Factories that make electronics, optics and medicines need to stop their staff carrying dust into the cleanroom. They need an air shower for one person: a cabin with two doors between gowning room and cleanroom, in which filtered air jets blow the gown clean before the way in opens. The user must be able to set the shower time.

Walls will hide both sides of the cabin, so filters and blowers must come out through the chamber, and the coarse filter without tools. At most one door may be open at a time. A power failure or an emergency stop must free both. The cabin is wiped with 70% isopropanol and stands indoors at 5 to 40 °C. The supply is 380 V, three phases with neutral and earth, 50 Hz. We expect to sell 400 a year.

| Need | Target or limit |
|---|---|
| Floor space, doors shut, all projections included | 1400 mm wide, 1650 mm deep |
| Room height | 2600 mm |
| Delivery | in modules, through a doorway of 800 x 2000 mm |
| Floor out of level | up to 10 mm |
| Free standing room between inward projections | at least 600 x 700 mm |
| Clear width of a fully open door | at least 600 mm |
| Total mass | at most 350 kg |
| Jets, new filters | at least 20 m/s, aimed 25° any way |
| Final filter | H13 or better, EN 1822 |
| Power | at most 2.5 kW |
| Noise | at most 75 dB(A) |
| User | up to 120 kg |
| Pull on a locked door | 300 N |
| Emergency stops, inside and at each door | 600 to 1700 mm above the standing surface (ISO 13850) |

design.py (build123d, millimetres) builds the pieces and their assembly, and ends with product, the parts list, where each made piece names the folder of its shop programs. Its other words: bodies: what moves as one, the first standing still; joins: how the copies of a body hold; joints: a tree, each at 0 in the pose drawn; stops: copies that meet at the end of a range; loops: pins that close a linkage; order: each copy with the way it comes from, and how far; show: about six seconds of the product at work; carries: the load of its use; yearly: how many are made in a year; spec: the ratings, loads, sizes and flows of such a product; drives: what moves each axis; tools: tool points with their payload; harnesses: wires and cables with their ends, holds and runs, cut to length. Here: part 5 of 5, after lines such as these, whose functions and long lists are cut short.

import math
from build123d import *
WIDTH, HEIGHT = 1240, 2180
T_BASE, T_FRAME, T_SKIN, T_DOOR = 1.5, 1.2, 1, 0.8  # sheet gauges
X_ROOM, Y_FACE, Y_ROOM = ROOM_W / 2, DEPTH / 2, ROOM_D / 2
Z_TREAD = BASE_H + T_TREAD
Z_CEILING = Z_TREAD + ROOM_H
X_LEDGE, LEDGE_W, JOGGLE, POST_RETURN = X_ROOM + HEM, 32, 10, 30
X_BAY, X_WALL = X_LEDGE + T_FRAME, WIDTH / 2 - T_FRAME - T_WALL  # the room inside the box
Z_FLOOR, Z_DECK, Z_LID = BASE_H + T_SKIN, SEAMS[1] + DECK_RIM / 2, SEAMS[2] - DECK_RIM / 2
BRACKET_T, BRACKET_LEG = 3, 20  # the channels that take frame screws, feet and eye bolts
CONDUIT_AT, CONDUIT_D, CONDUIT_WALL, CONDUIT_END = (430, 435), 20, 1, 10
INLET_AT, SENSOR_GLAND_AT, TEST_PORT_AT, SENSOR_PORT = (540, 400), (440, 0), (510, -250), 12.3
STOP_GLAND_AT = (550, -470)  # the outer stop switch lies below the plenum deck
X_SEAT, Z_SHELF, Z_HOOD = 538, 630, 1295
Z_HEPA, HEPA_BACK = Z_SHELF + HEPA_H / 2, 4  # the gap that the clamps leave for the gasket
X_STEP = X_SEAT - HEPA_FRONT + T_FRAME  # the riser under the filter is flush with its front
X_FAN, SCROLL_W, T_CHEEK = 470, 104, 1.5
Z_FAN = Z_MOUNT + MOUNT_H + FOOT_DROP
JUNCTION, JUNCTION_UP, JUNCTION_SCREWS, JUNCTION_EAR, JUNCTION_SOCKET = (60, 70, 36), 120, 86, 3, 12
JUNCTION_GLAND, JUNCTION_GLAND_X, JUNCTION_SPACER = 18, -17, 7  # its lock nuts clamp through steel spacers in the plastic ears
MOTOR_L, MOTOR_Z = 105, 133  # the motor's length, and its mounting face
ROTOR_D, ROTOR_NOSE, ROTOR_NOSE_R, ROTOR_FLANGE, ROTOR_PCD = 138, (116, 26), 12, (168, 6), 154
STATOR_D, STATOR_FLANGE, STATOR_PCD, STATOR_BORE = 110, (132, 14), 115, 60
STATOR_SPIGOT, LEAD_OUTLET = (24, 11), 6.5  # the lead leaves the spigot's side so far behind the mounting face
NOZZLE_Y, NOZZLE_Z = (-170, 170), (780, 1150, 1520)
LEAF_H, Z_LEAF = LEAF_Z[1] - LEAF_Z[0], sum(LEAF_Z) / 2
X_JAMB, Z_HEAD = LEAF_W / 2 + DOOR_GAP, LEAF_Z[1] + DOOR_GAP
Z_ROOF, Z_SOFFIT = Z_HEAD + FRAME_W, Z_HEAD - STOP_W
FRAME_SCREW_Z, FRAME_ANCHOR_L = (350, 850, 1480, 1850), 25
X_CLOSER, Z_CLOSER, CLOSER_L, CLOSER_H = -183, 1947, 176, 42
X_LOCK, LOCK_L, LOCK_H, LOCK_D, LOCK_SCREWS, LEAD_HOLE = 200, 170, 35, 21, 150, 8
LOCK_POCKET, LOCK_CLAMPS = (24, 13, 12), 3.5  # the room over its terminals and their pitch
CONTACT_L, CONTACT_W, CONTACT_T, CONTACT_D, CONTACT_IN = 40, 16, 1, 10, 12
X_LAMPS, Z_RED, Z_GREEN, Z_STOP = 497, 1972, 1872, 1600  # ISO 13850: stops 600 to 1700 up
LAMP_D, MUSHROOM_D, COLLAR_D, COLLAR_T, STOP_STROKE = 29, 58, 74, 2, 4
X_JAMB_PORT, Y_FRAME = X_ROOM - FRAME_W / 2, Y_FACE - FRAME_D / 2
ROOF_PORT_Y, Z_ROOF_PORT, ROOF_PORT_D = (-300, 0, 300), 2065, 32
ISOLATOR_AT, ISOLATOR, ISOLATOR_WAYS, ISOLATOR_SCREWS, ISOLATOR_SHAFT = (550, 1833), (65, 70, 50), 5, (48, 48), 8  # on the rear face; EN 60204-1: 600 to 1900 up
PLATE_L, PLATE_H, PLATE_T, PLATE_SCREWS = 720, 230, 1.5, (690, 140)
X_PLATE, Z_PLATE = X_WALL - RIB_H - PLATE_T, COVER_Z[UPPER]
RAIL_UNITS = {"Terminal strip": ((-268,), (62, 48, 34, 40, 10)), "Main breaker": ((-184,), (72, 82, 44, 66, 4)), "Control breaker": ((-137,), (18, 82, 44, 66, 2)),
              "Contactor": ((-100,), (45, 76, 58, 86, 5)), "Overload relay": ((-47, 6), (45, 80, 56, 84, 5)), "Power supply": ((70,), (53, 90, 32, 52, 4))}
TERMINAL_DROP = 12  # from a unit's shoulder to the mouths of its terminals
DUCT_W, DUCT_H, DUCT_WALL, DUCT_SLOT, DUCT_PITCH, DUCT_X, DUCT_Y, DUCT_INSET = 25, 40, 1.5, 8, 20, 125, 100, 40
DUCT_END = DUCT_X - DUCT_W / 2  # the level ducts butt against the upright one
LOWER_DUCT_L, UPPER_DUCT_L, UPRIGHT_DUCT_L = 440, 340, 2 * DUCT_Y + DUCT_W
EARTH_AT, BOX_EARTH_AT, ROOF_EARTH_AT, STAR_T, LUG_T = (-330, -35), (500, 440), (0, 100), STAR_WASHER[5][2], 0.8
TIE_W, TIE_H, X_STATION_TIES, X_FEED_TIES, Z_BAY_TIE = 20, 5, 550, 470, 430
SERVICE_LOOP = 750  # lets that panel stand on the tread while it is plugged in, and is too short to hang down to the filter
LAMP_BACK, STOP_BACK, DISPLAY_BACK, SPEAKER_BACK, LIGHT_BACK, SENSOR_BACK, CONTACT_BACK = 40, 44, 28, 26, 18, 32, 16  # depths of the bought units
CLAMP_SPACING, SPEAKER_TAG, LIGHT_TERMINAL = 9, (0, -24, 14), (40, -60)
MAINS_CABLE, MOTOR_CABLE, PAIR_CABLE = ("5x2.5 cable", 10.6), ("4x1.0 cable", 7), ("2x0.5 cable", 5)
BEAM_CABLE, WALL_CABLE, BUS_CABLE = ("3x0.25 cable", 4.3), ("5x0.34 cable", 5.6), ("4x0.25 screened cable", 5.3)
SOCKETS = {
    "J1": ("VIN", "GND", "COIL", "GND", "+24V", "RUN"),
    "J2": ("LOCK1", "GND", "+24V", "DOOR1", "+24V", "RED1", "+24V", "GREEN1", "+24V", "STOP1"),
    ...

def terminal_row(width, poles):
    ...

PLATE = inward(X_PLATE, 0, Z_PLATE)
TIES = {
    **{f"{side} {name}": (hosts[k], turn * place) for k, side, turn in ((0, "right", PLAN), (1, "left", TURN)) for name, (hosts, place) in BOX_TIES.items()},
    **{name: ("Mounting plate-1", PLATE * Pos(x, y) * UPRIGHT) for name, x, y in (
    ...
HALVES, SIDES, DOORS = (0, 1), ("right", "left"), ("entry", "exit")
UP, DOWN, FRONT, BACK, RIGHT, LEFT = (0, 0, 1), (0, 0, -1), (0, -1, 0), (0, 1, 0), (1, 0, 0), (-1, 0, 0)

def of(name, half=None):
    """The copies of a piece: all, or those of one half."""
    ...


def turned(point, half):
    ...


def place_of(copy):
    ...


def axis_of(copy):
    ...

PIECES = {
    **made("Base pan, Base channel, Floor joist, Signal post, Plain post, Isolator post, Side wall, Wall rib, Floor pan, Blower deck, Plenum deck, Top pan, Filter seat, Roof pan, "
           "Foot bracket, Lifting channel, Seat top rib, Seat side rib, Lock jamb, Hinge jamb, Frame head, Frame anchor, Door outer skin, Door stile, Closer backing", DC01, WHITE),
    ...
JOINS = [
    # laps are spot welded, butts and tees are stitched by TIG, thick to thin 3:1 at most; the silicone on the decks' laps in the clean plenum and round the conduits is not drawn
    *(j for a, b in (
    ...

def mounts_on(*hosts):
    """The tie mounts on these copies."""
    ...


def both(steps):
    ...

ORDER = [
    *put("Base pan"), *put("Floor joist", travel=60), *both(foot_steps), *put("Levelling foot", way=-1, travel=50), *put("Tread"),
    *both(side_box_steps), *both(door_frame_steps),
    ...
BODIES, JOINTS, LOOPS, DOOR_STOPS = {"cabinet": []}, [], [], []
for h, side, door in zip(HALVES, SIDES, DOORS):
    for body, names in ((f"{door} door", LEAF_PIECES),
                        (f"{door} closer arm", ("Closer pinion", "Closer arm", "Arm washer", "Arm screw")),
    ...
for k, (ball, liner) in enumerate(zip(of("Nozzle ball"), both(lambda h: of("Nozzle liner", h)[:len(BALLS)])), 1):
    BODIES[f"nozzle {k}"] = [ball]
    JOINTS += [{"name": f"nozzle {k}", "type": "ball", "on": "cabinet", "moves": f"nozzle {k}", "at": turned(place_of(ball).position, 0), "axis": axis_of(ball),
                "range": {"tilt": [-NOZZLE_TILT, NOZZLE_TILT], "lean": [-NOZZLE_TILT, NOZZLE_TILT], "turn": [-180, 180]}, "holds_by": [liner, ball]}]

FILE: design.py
for name, button, switch in zip(("entry stop", "exit stop", "inner stop"), of("Stop button"), of("Stop switch")):
    BODIES[name] = [button]
    JOINTS += [{"name": name, "type": "slide", "on": "cabinet", "moves": name, "at": turned(place_of(button).position, 0), "axis": [-v for v in axis_of(button)],
                "range": [0, STOP_STROKE], "holds_by": [switch, button]}]

BODIES["isolator"] = of("Isolator knob")
JOINTS += [{"name": "isolator", "type": "hinge", "on": "cabinet", "moves": "isolator", "at": turned(place_of("Isolator knob-1").position, 0), "axis": BACK,
            "range": [0, 90], "holds_by": ["Isolator escutcheon-1", "Isolator knob-1"]}]


# ---------------------------------------------------------------- wiring

# Mains: 380 V, three phases, N and PE, 4.2 A, by 5 x 2.5 through the mains gland straight to the isolator, and from that to the main breaker (C10).
# The isolator is worked and padlocked from outside; when it is off, only its shrouded upper terminals are live.
# Blowers: 1.7 A each, from the contactor through an overload relay and the terminal strip, by 4 x 1.0 down a conduit to a plug on the motor's terminal box.
# Control: the control breaker (C2) feeds the 24 V 2.5 A supply, whose minus is earthed; the board fuses it with 2.5 A.
# The board switches the contactor's coil (0.25 A, through both overload contacts) and two locks (0.2 A each) on their plus side, so that no earth fault
# can switch them on (EN 60204-1, 9.4.3.1). It also switches the light (0.5 A) and four lamps, and drives the speaker and the touch panel.
# It reads two door contacts, the beam sensor and the contactor's auxiliary contact, which tells it of a tripped relay.
# The three stop switches lie in series in the feed of the coil and the locks: any of them stops the blowers and frees both doors.
# Earth: a wire each to the plate, the two boxes, the roof and the two motors. The covers are earthed by their screws in the bare ledge strips, the base by its tapping screws.
# Every single wire is insulated for 500 V, so that mains and 24 V may share the ducts (EN 60204-1, 13.1.3).
# The modules part at plugs under the roof's hatches, and at the left feed's terminals.
MAINS_AMPS, MOTOR_AMPS, SUPPLY_AMPS, BOARD_AMPS, COIL_AMPS, LOCK_AMPS, LIGHT_AMPS, SIGNAL_AMPS = 4.2, 1.7, 0.6, 1.6, 0.25, 0.2, 0.5, 0.03
SPEAKER_AMPS, DISPLAY_AMPS, STOP_AMPS = 0.5, 0.1, COIL_AMPS + 2 * LOCK_AMPS
PHASES, EARTH, PHASE_COLOURS = (1, 2, 3), "green-yellow", ("brown", "black", "grey")
FEED_WAYS, EARTH_WAYS = ((1, 2, 3, 4), (5, 6, 7, 8)), (9, 10)  # of the terminal strip; the last of each feed is earth too


def spot(place, *point):
    return turned((place * Pos(*point)).position, 0)


def heading(place, way):
    return turned((place * Pos(*way)).position - place.position, 0)


def end(copy, by, at, out, row=RIGHT, **words):
    """An end on a copy, in its piece's coordinates."""
    place = place_of(copy)
    return {"on": copy, "by": by, "at": spot(place, *at), "out": heading(place, out), "row": heading(place, row), **words}


def terminals(copy, side, *ways):
    """Terminals of a unit on the rail, counted from the left: side is 1 above and -1 below."""
    width, height, shoulder, _, poles = RAIL_UNITS[copy.rpartition("-")[0]][1]
    x = sum(terminal_row(width, poles)[way - 1] for way in ways) / len(ways)
    return end(copy, "ferrule", (x, side * height / 2, shoulder - TERMINAL_DROP), (0, side, 0), pitch=width / poles)


def isolator_terminals(side, **words):
    width, height, depth = ISOLATOR
    return end("Isolator-1", "ferrule", (0, side * height / 2, depth - TERMINAL_DROP), (0, side, 0), pitch=width / ISOLATOR_WAYS, **words)


def board_plug(ref):
    twins = sum(len(pins) == len(SOCKETS[ref]) for pins in SOCKETS.values()) > 1
    return {"board": "Control board-1", "ref": ref, "fitted_in_place": True, **({"keyed": f"coding pin in way {ref[1:]}"} if twins else {})}


def plug_pair(name, by, behind, feed, branch):
    """The ends of two harnesses that are plugged together just behind a tie."""
    place = TIES[behind][1]
    return [{name: {"by": by, "at": spot(place, 55, 0, TIE_H + 2.5), "row": heading(place, BACK), "out": heading(place, way), "mates": f"{other}.{name}"}}
            for way, other in ((LEFT, branch), (RIGHT, feed))]


def parted(wires, plug):
    """Wires that pass a plug pair, pin by pin: their lengths before it, and those behind it."""
    return ([[net, start, f"{plug}.{k}", *rest] for k, (net, start, _, *rest) in enumerate(wires, 1)],
            [[net, f"{plug}.{k}", finish, *rest] for k, (net, _, finish, *rest) in enumerate(wires, 1)])


def tie(name, d):
    """A tie round a bundle of diameter d."""
    place = TIES[name][1]
    return {"tie": f"Tie mount-{list(TIES).index(name) + 1}", "at": spot(place, 0, 0, TIE_H + d / 2), "along": heading(place, RIGHT)}


def gland(copy):
    return {"by": copy, "at": spot(place_of(copy), 0, 0, 12), "along": UP}


def cable(kind, start, finish, cores):
    return {"kind": kind[0], "d": kind[1], "from": start, "to": finish, "cores": cores}


def board_cores(ref, first, colours, amps):
    """Cores from a socket's pins, from the first onward, to pins 1, 2, ... of a unit."""
    return [[SOCKETS[ref][first + k - 1], str(first + k), str(k + 1), colour, amps] for k, colour in enumerate(colours)]


def board_pair(ref, first, to, colours, amps, start="board"):
    return [[net, f"{start}.{pin}", f"{to}.{far}", f"0.5 mm2 {colour}", amps] for net, pin, far, colour, _ in board_cores(ref, first, colours.split(), amps)]


def ducted(name, links, ends):
    """Single wires between terminals on the plate. Each leaves its duct by the slot nearest to its terminal."""
    def pin(terminal):
        if isinstance(terminal, str):
            return terminal
        label = f"{terminal[0]} {'top' if terminal[1] > 0 else 'bottom'} {terminal[2]}"
        ends[label] = terminals(*terminal)
        return f"{label}.1"

    wires = [[net, pin(start), pin(finish), *rest] for net, start, finish, *rest in links]
    holds, runs, exits = {}, [], {label: (PLATE.inverse() * Pos(*terminal["at"])).position for label, terminal in ends.items()}
    for side, duct in ((-1, "Lower"), (1, "Upper")):
        slots = {label: min(round((DUCT_END - at.X) / DUCT_PITCH), LOWER_DUCT_L // DUCT_PITCH - 1) for label, at in exits.items() if at.Y * side > 0}
        forks = sorted(set(sorted(slots.values())[:-1]))
        holds |= {f"{duct} {slot:02d}": {"at": spot(PLATE, DUCT_END - slot * DUCT_PITCH, side * DUCT_Y, DUCT_H / 2), "along": BACK} for slot in forks}
        for label, slot in slots.items():
            (x, y, z), along = exits[label], DUCT_END - slot * DUCT_PITCH
            way = [spot(PLATE, along, side * out, DUCT_H / 2) for out in [DUCT_Y] * (slot > forks[-1]) + [DUCT_Y - DUCT_W + 5]]
            runs += [{"via": [f"{duct} {min(slot, forks[-1]):02d}", 0, *way, spot(PLATE, x, y + side * 18, max(z, 3)), label], "dressed": True}]
        if forks:
            runs += [{"via": [step for slot in forks for step in (0, f"{duct} {slot:02d}")][1:], "in": f"{duct} duct-1", "dressed": True}]
    return {"name": name, "after": "Board screw-1", "ends": ends, "holds": holds, "runs": runs, "wires": wires}


def panel_harnesses():
    """The clamps of the contactor and the relays take two wires each."""
    x1, q1, q2, k1, g1 = (f"{name}-1" for name in ("Terminal strip", "Main breaker", "Control breaker", "Contactor", "Power supply"))
    f1, f2 = of("Overload relay")
    live, neutral, control, earth = "1.5 mm2 black", "1.5 mm2 blue", "0.75 mm2 violet", f"2.5 mm2 {EARTH}"
    links = ducted("Breaker links", [
        *((f"1L{k}", (q1, 1, k), (k1, 1, k), live, MAINS_AMPS) for k in PHASES),
        ("1L1", (k1, 1, 1), (q2, 1, 2), live, SUPPLY_AMPS),
        ("1N", (q1, 1, 4), (q2, 1, 1), neutral, SUPPLY_AMPS),
    ], {})
    panel = ducted("Panel", [
        *(link for k, motor in zip(PHASES, "UVW") for link in (
            (f"L{k}", f"isolator.{k}", (q1, -1, k), "2.5 mm2 black", MAINS_AMPS),
            (f"2L{k}", (k1, -1, k), (f2, 1, k), live, 2 * MOTOR_AMPS),
            (f"2L{k}", (f2, 1, k), (f1, 1, k), live, MOTOR_AMPS),
            (f"{motor}1", (f1, -1, k), (x1, -1, FEED_WAYS[0][k - 1]), live, MOTOR_AMPS),
            (f"{motor}2", (f2, -1, k), (x1, -1, FEED_WAYS[1][k - 1]), live, MOTOR_AMPS))),
        ("N", "isolator.4", (q1, -1, 4), "2.5 mm2 blue", SUPPLY_AMPS),
        ("2N", (q2, -1, 1), (g1, -1, 2), neutral, SUPPLY_AMPS),
        ("3L1", (q2, -1, 2), (g1, -1, 1), live, SUPPLY_AMPS),
        ("VIN", (g1, 1, 4), "board.1", "0.75 mm2 red", BOARD_AMPS),
        ("GND", (g1, 1, 2), "board.2", "0.75 mm2 white", BOARD_AMPS),
        ("COIL", "board.3", (f2, 1, 5), control, COIL_AMPS),
        ("TRIP2", (f2, -1, 5), (f1, -1, 5), control, COIL_AMPS),
        ("TRIP1", (f1, 1, 5), (k1, 1, 5), control, COIL_AMPS),
        ("GND", (k1, -1, 5), "board.4", "0.75 mm2 white", COIL_AMPS),
        ("+24V", "board.5", (k1, 1, 4), "0.75 mm2 red", SIGNAL_AMPS),
        ("RUN", (k1, -1, 4), "board.6", control, SIGNAL_AMPS),
        ("GND>PE", (g1, 1, 1), (x1, -1, EARTH_WAYS[1]), f"1.5 mm2 {EARTH}"),
        ("PE", "isolator.5", (x1, -1, FEED_WAYS[1][-1]), earth),
        ("PE", (x1, -1, EARTH_WAYS[0]), "plate.1", earth),
        ("PE", (x1, -1, FEED_WAYS[0][-1]), "box.1", earth),
    ], {"plate": end("Earth stud-1", "ring M5", (0, 0, PLATE_T + STAR_T), FRONT, UP)})
    lower, upper = (sorted(hold for hold in panel["holds"] if hold.startswith(duct)) for duct in ("Lower", "Upper"))
    panel["ends"] |= {"board": board_plug("J1"), "box": box_earth(0), "isolator": isolator_terminals(-1, after="Plate screw-1")}
    panel["holds"]["Mouth"] = {"at": spot(PLATE, -PLATE_L / 2, -DUCT_Y, DUCT_H / 2), "along": BACK}
    panel["holds"]["Upright"] = {"at": spot(PLATE, DUCT_X, 0, DUCT_H / 2), "along": UP}
    panel["runs"] += [*({"via": ["Upright", 0, spot(PLATE, DUCT_X, y, DUCT_H / 2), trunk[0]], "in": "Upright duct-1", "dressed": True} for y, trunk in ((-DUCT_Y, lower), (DUCT_Y, upper))),
                      ["Upright", 43, "board"], {"via": [lower[-1], 0, "Mouth"], "dressed": True}, ["Mouth", 135, "box"], {"via": ["Mouth", 140, "isolator"], "cover": "ties"}]
    return [links, panel]


def box_earth(h):
    return end(of("Box earth stud", h)[0], "ring M5", (0, 0, T_SKIN + STAR_T), RIGHT, UP, after="Plate screw-1")


def mains_harness():
    cores = zip(("L1", "L2", "L3", "N", "PE"), (*PHASE_COLOURS, "blue", EARTH), (MAINS_AMPS, MAINS_AMPS, MAINS_AMPS, SUPPLY_AMPS, 0))
    return {"name": "Mains", "after": "Plate screw-1",
            "ends": {"building": {"by": "open", "at": [*INLET_AT, HEIGHT + 45], "out": DOWN}, "isolator": isolator_terminals(1)},
            "holds": {"gland": gland("Mains gland-1")},
            "runs": [["building", 33, "gland", 340, "isolator"]],
            "cables": [cable(MAINS_CABLE, "building", "isolator", [[net, str(k), str(k), colour, amps] for k, (net, colour, amps) in enumerate(cores, 1)])]}


def blower_harnesses(h):
    """The feed, and the motor's own lead; they part at the terminal box, so that the blower comes out. The earth wires of the roof and the left box go with the left feed."""
    side, d = SIDES[h], MOTOR_CABLE[1]
    cores = [[f"{motor}{h + 1}", str(k), str(k), colour, MOTOR_AMPS] for k, motor, colour in zip(PHASES, "UVW", PHASE_COLOURS)] + [["PE", "4", "4", EARTH, 0]]
    junction = of("Motor terminal box", h)[0]
    down = [turned((*CONDUIT_AT, z), h) for z in (Z_LID + 40, Z_LID, Z_DECK, Z_DECK - 25)]
    past_buffer = turned((X_FEED_TIES, Y_FACE - 2 * BRACKET_LEG, Z_CLOSER), h)
    feed = {"name": f"{side.title()} feed", "after": "Plate screw-1",
            "ends": {"strip": terminals("Terminal strip-1", 1, *FEED_WAYS[h], *EARTH_WAYS * h), "plug": end(junction, "M12 power 4", (0, 0, JUNCTION[2] + JUNCTION_SOCKET), UP)},
            "holds": {"plate": tie(f"{side} feed", d + 3.5 * h), "post": tie(f"{side} conduit", d + 2.5 * h), "bay": tie(f"{side} bay", d)},
            "runs": [["strip", 77, "plate"], ["post", 1495, *down, "bay", 270, "plug"]],
            "cables": [cable(MOTOR_CABLE, "strip", "plug", cores)]}
    if h:
        feed["ends"] |= {"box": box_earth(h), "roof": end("Roof earth stud-1", "ring M5", (0, 0, T_SKIN + STAR_T), FRONT, UP)}
        feed["holds"] |= {"roof 1": tie("roof 1", d + 3.5), "roof 2": tie("roof 2", d + 2.5)}
        feed["runs"] += [{"via": ["plate", 635, *roof_port(0, 2), "roof 1", 335, "roof 2", 720, *roof_port(1, 2)[::-1], past_buffer, "post"], "cover": "ties"},
                         ["post", 245, turned((560, 450, Z_LID + 50), h), "box"], ["roof 1", 160, "roof"]]
        feed["wires"] = [["PE", f"strip.{pin}", f"{to}.1", f"2.5 mm2 {EARTH}"] for pin, to in ((5, "box"), (6, "roof"))]
    else:
        feed["runs"] += [["plate", 405, [540, 370, Z_PLATE + 180], past_buffer, "post"]]
    outlet = end(of("Motor stator", h)[0], "lead", (STATOR_SPIGOT[0] / 2, 0, MOTOR_Z + LEAD_OUTLET), RIGHT, BACK)
    return [feed, {"name": f"{side.title()} motor", "after": mounts_on(*of("Back cheek", h))[0],
                   "ends": {"motor": outlet, "box": end(junction, "lead", (JUNCTION_GLAND_X, -JUNCTION[1] / 2 - JUNCTION_GLAND, JUNCTION[2] / 2), FRONT)},
                   "holds": {"cheek": tie(f"{side} motor", d)},
                   "runs": [["motor", 153, "cheek", 165, turned((X_FAN + 91, 228, Z_FAN), h), "box"]], "cables": [cable(MOTOR_CABLE, "box", "motor", cores)]}]


def roof_port(h, k):
    """The way through a grommet, from the side box into the roof."""
    return [turned((X_LEDGE + x, ROOF_PORT_Y[k], Z_ROOF_PORT), h) for x in (15, -15)]


def door_harnesses(h):
    """Lock, contact, lamps and stop switch of one door. Lock and contact are wired in the frame on the bench, and plugged in the roof.
    The exit's feed crosses the roof, serves the light, and has a third plug for the lamps and the stop switch in the left box."""
    door, side, ref, name = DOORS[h], SIDES[h], ("J2", "J3")[h], DOORS[h].title()
    lock_plugs = plug_pair("lock plug", "Micro-Fit 2x1", f"{door} lock", name, f"{name} lock")
    contact_plugs = plug_pair("contact plug", "Micro-Fit 2x2", f"{door} contact", name, f"{name} contact")
    lock_cores = board_cores(ref, 1, ("red", "black"), LOCK_AMPS)
    stop_cores = board_cores(ref, 9, ("red", "black"), STOP_AMPS)  # a round cable, which the deck's gland can seal
    contact_wires = parted(board_pair(ref, 3, "contact", "red brown", SIGNAL_AMPS), "contact plug")
    to_lock = [turned((X_LOCK, y - Y_FRAME, Z_ROOF + z), h) for y, z in ((30, 35), (0, 10), (0, -5))]
    to_contact = [turned(point, h) for point in ((X_JAMB_PORT, -Y_FRAME, Z_ROOF + 25), (X_JAMB_PORT, -Y_FRAME, Z_ROOF),
                                                 *((X_JAMB + 9, -Y_FRAME - 10, z) for z in FRAME_SCREW_Z[:1:-1]), (X_ROOM - 4, CONTACT_IN - Y_FACE, Z_LEAF + 40))]
    frame = [{"name": f"{name} lock", "after": f"Lock grommet-{h + 1}",
              "ends": {**lock_plugs[1], "lock": end(f"Door lock-{h + 1}", "screw", (0, 0, -LOCK_POCKET[2]), UP, pitch=LOCK_CLAMPS)},
              "runs": [["lock plug", 230, *to_lock, "lock"]], "cables": [cable(PAIR_CABLE, "lock plug", "lock", lock_cores)]},
             {"name": f"{name} contact", "after": f"Door contact-{h + 1}",
              "ends": {**contact_plugs[1], "contact": end(f"Door contact-{h + 1}", "lead", (0, 0, -CONTACT_BACK), DOWN)},
              "runs": [{"via": ["contact plug", 1265, *to_contact, "contact"], "cover": "sleeve"}], "wires": contact_wires[1]}]

    units = {"red": ("Red lamp", LAMP_BACK), "green": ("Green lamp", LAMP_BACK), "stop": ("Stop switch", STOP_BACK)}
    station = {"ends": {key: end(f"{piece}-{h + 1}", "ferrule", (0, 0, -back), DOWN, pitch=CLAMP_SPACING) for key, (piece, back) in units.items()},
               "holds": {**{f"{key} tie": tie(f"{side} {key}", d) for key, d in zip(units, (7, 7, 5))}, "stop gland": gland(f"Stop gland-{h + 1}")},
               "runs": [["red tie", 102, "green tie", 102, "stop tie", 154, "stop gland", 130, turned((*STOP_GLAND_AT, Z_LID - 20), h), "stop"],
                        *([f"{key} tie", 110, key] for key in ("red", "green"))],
               "wires": [*board_pair(ref, 5, "red", "red orange", SIGNAL_AMPS), *board_pair(ref, 7, "green", "red grey", SIGNAL_AMPS),
                         *board_pair(ref, 9, "stop", "violet violet", STOP_AMPS)]}
    feed = {"name": name, "after": "Stop nut-2", "ends": {"board": board_plug(ref), **lock_plugs[0], **contact_plugs[0]},
            "holds": {"plate": tie(door, 11), "lock tie": tie(f"{door} lock", PAIR_CABLE[1]), "contact tie": tie(f"{door} contact", 4)},
            "runs": [["board", 41, "plate"], *([("ceiling 4", "ceiling 3")[h], length, f"{key} tie", 48, f"{key} plug"] for key, length in zip(("lock", "contact"), ((160, 135), (155, 185))[h]))],
            "wires": contact_wires[0], "cables": [cable(PAIR_CABLE, "board", "lock plug", lock_cores)]}
    if not h:
        feed["ends"] |= station["ends"]
        feed["holds"] |= {**station["holds"], "ceiling 4": tie("ceiling 4", 7)}
        feed["runs"] += [*station["runs"], {"via": ["plate", 445, *roof_port(0, 0), "ceiling 4"], "cover": "ties"},
                         {"via": ["plate", 355, [570, -420, Z_RED + 130], "red tie"], "cover": "spiral"}]
        feed["wires"] += station["wires"][:-2]
        feed["cables"] += [cable(PAIR_CABLE, "board", "stop", stop_cores)]
        return [feed, *frame]

    plugs, wires = plug_pair("station plug", "Micro-Fit 2x3", "ceiling 3", name, f"{name} station"), parted(station["wires"], "station plug")
    feed["ends"] |= {**plugs[0], "light": end("Ceiling light-1", "spring", (*LIGHT_TERMINAL, -LIGHT_BACK), DOWN, pitch=CLAMP_SPACING)}
    feed["holds"] |= {key: tie(key, d) for key, d in (("exit wall", 11), ("ceiling 1", 11), ("ceiling 2", 9.5), ("ceiling 3", 9.5))}
    feed["runs"] += [{"via": ["plate", 195, "exit wall", 485, *roof_port(0, 1), "ceiling 1", 290, "ceiling 2", 145, "ceiling 3"], "cover": "ties"},
                     ["ceiling 1", 355, [20, -60, Z_CEILING + 110], "light"], ["ceiling 3", 48, "station plug"]]
    feed["wires"] += wires[0]
    feed["cables"] += [cable(PAIR_CABLE, "board", "light", board_cores(ref, 11, ("red", "black"), LIGHT_AMPS))]
    station["ends"] |= plugs[1]
    station["runs"] += [{"via": ["station plug", 560, *roof_port(1, 0)[::-1], "red tie"], "cover": "spiral"}]
    return [feed, *frame, {**station, "name": f"{name} station", "after": "Stop nut-2", "wires": wires[1][:-2],
                             "cables": [cable(PAIR_CABLE, "station plug", "stop", [[net, str(pin), far, *rest] for pin, (net, _, far, *rest) in enumerate(stop_cores, 5)])]}]


def cover_harnesses():
    """The feed's loop lets the control cover be taken off before it is unplugged."""
    plug = {"by": "Micro-Fit 2x3", "at": spot(TIES["cover 1"][1], -60, 0, 12), "row": UP}
    bus = board_cores("J4", 1, ("brown", "white", "green", "yellow"), DISPLAY_AMPS)
    wires = board_pair("J4", 5, "speaker", "white black", SPEAKER_AMPS, "plug")
    return [{"name": "Cover feed", "after": "Plate screw-1",
             "ends": {"board": board_plug("J4"), "plug": {**plug, "out": FRONT, "mates": "Cover.plug"}}, "holds": {"plate": tie("cover", 8)},
             "runs": [["board", 40, "plate"], {"via": ["plate", 380, [520, -420, Z_LID + 20], "plug"], "cover": "spiral"}],
             "wires": [[net, pin.replace("plug", "board"), pin, *rest] for net, pin, _, *rest in wires], "cables": [cable(BUS_CABLE, "board", "plug", bus)]},
            {"name": "Cover", "after": mounts_on("Control cover-1")[0],
             "ends": {"plug": {**plug, "out": BACK, "mates": "Cover feed.plug"},
                      "display": end("Touch panel-1", "pluggable 3.81 4", (0, 0, -DISPLAY_BACK), DOWN), "speaker": end("Speaker-1", "solder", SPEAKER_TAG, UP, pitch=CLAMP_SPACING)},
             "holds": {name: tie(name, d) for name, d in (("cover 1", 7), ("cover 2", 7), ("cover 3", 3))},
             "runs": [["plug", 53, "cover 1", 185, "cover 2", 185, "display"], {"via": ["cover 2", 275, "cover 3", 120, "speaker"], "cover": "twisted"}],
             "wires": wires, "cables": [cable(BUS_CABLE, "plug", "display", bus)]}]


def wall_harnesses():
    """The leads of the beam sensor and the inner stop switch are tied short to the nozzle panel, so that neither can reach the filter's pleats.
    Their plug lies at the panel's top edge, in view once it stands on the tread."""
    colours = ("brown", "blue", "black", "white", "grey")  # IEC 60947-5-2
    plugs = plug_pair("plug", "Micro-Fit 2x3", "top tie", "Nozzle wall", "Wall feed")
    return [{"name": "Wall feed", "after": "Plate screw-1",
             "ends": {"board": board_plug("J5"), **plugs[1]},
             "holds": {"plate": tie("wall", WALL_CABLE[1]), "gland": gland("Deck gland-1")},
             "runs": [["board", 41, "plate", 320, "gland", SERVICE_LOOP, [450, 0, Z_LID - 200], [520, 80, Z_LID - 280], [530, 180, Z_LID - 180], [460, 190, Z_LID - 65], "plug"]],
             "cables": [cable(WALL_CABLE, "board", "plug", board_cores("J5", 1, colours, STOP_AMPS))]},
            {"name": "Nozzle wall", "after": mounts_on("Panel rib-1")[0],
             "ends": {"sensor": end("Beam sensor-1", "lead", (0, 0, -SENSOR_BACK), DOWN), **plugs[0],
                      "stop": end("Stop switch-3", "ferrule", (0, 0, -STOP_BACK), DOWN, pitch=CLAMP_SPACING)},
             "holds": {name: tie(name, d) for names, d in ((("sensor tie", "rib 1", "rib 2"), BEAM_CABLE[1]), (("stop tie",), 4), (("fork", "top tie"), 6)) for name in names},
             "runs": [["sensor", 115, "sensor tie", 174, "rib 1", 363, "rib 2", 174, "fork", 180, "top tie", 48, "plug"], ["stop", 160, "stop tie", 260, "fork"]],
             "wires": board_pair("J5", 4, "stop", "violet violet", STOP_AMPS, "plug"),
             "cables": [cable(BEAM_CABLE, "plug", "sensor", board_cores("J5", 1, colours[:3], SIGNAL_AMPS))]}]


HARNESSES = [mains_harness(), *panel_harnesses(), *both(blower_harnesses), *both(door_harnesses), *cover_harnesses(), *wall_harnesses()]

product = {
    "name": "Modular cleanroom air shower",
    "yearly": 400,
    "pieces": PIECES,
    "bodies": BODIES,
    "joins": JOINS,
    "joints": JOINTS,
    "loops": LOOPS,
    "stops": DOOR_STOPS,
    # 750 W at 2800 rpm, direct
    "drives": [{"joint": f"{side} fan", "by": of("Motor stator", h) + of("Motor rotor", h), "rated": 2.5, "peak": 5, "speed": 16800, "brake": False} for h, side in zip(HALVES, SIDES)],
    "tools": [{"on": "Tread-1", "at": [0, 0, Z_TREAD], "payload_kg": 120}],
    "carries": [{"on": ["Tread-1"], "newtons": 1200}],
    "harnesses": HARNESSES,
    "order": ORDER,
    "show": [
        {"move": {"entry door": 95}, "seconds": 1.2},
        {"move": {f"nozzle {k}.{'tilt' if k % 2 else 'lean'}": 25 for k in range(1, 13)}, "light": True, "seconds": 0.8},
        {"move": {"entry door": 0}, "seconds": 1},
        {"move": {"right fan": 1440, "left fan": 1440}, "seconds": 1.5, "steady": True},
        {"move": {"exit door": 95}, "seconds": 1},
        {"move": {"exit door": 0}, "seconds": 1},
    ],
    "spec": {
        "size": [WIDTH, None, HEIGHT], "grams": 263000,
        "volts": 380, "watts": 1800, "rpm": 2800, "range_c": [5, 40],
        # a pull on a locked door, and a motor's starting torque
        "loads": [{"on": "Outer handle-1", "newtons": 300, "way": FRONT}, {"joint": "right fan", "newton_metres": 5}],
        "mates": [["Filter seat-1", "HEPA seat 760 x 610", [X_SEAT, 0, Z_HEPA], LEFT], ["Filter seat-2", "HEPA seat 760 x 610", [-X_SEAT, 0, Z_HEPA], RIGHT],
                  ["Lower cover-1", "prefilter seat 625 x 255"], ["Motor bearer-1", f"PCD {STATOR_PCD}"], ["Wheel plate-1", f"PCD {ROTOR_PCD}"]],
        "wetted": [copy for name in ("Nozzle ball", "Nozzle panel", "Ceiling", "Tread") for copy in of(name)], "meets": ["filtered air", "isopropanol"],
        # each side: from behind the prefilter through the blower to the HEPA filter, and from that filter to a nozzle
        "flows": [{"of": "air", "bar": bar, "in": turned(start, h), "out": turned(end, h), "bore": bore} for h in HALVES for bar, start, end, bore in (
            (0.01, (X_FAN - 30, 0, Z_FAN), ((X_SEAT + X_WALL) / 2, 0, Z_HEPA - 100), 8),
            (0.004, ((X_BAY + X_STEP) / 2, 0, Z_HEPA - 100), (X_ROOM - 38, NOZZLE_Y[0], NOZZLE_Z[2]), 30))],
    },
}
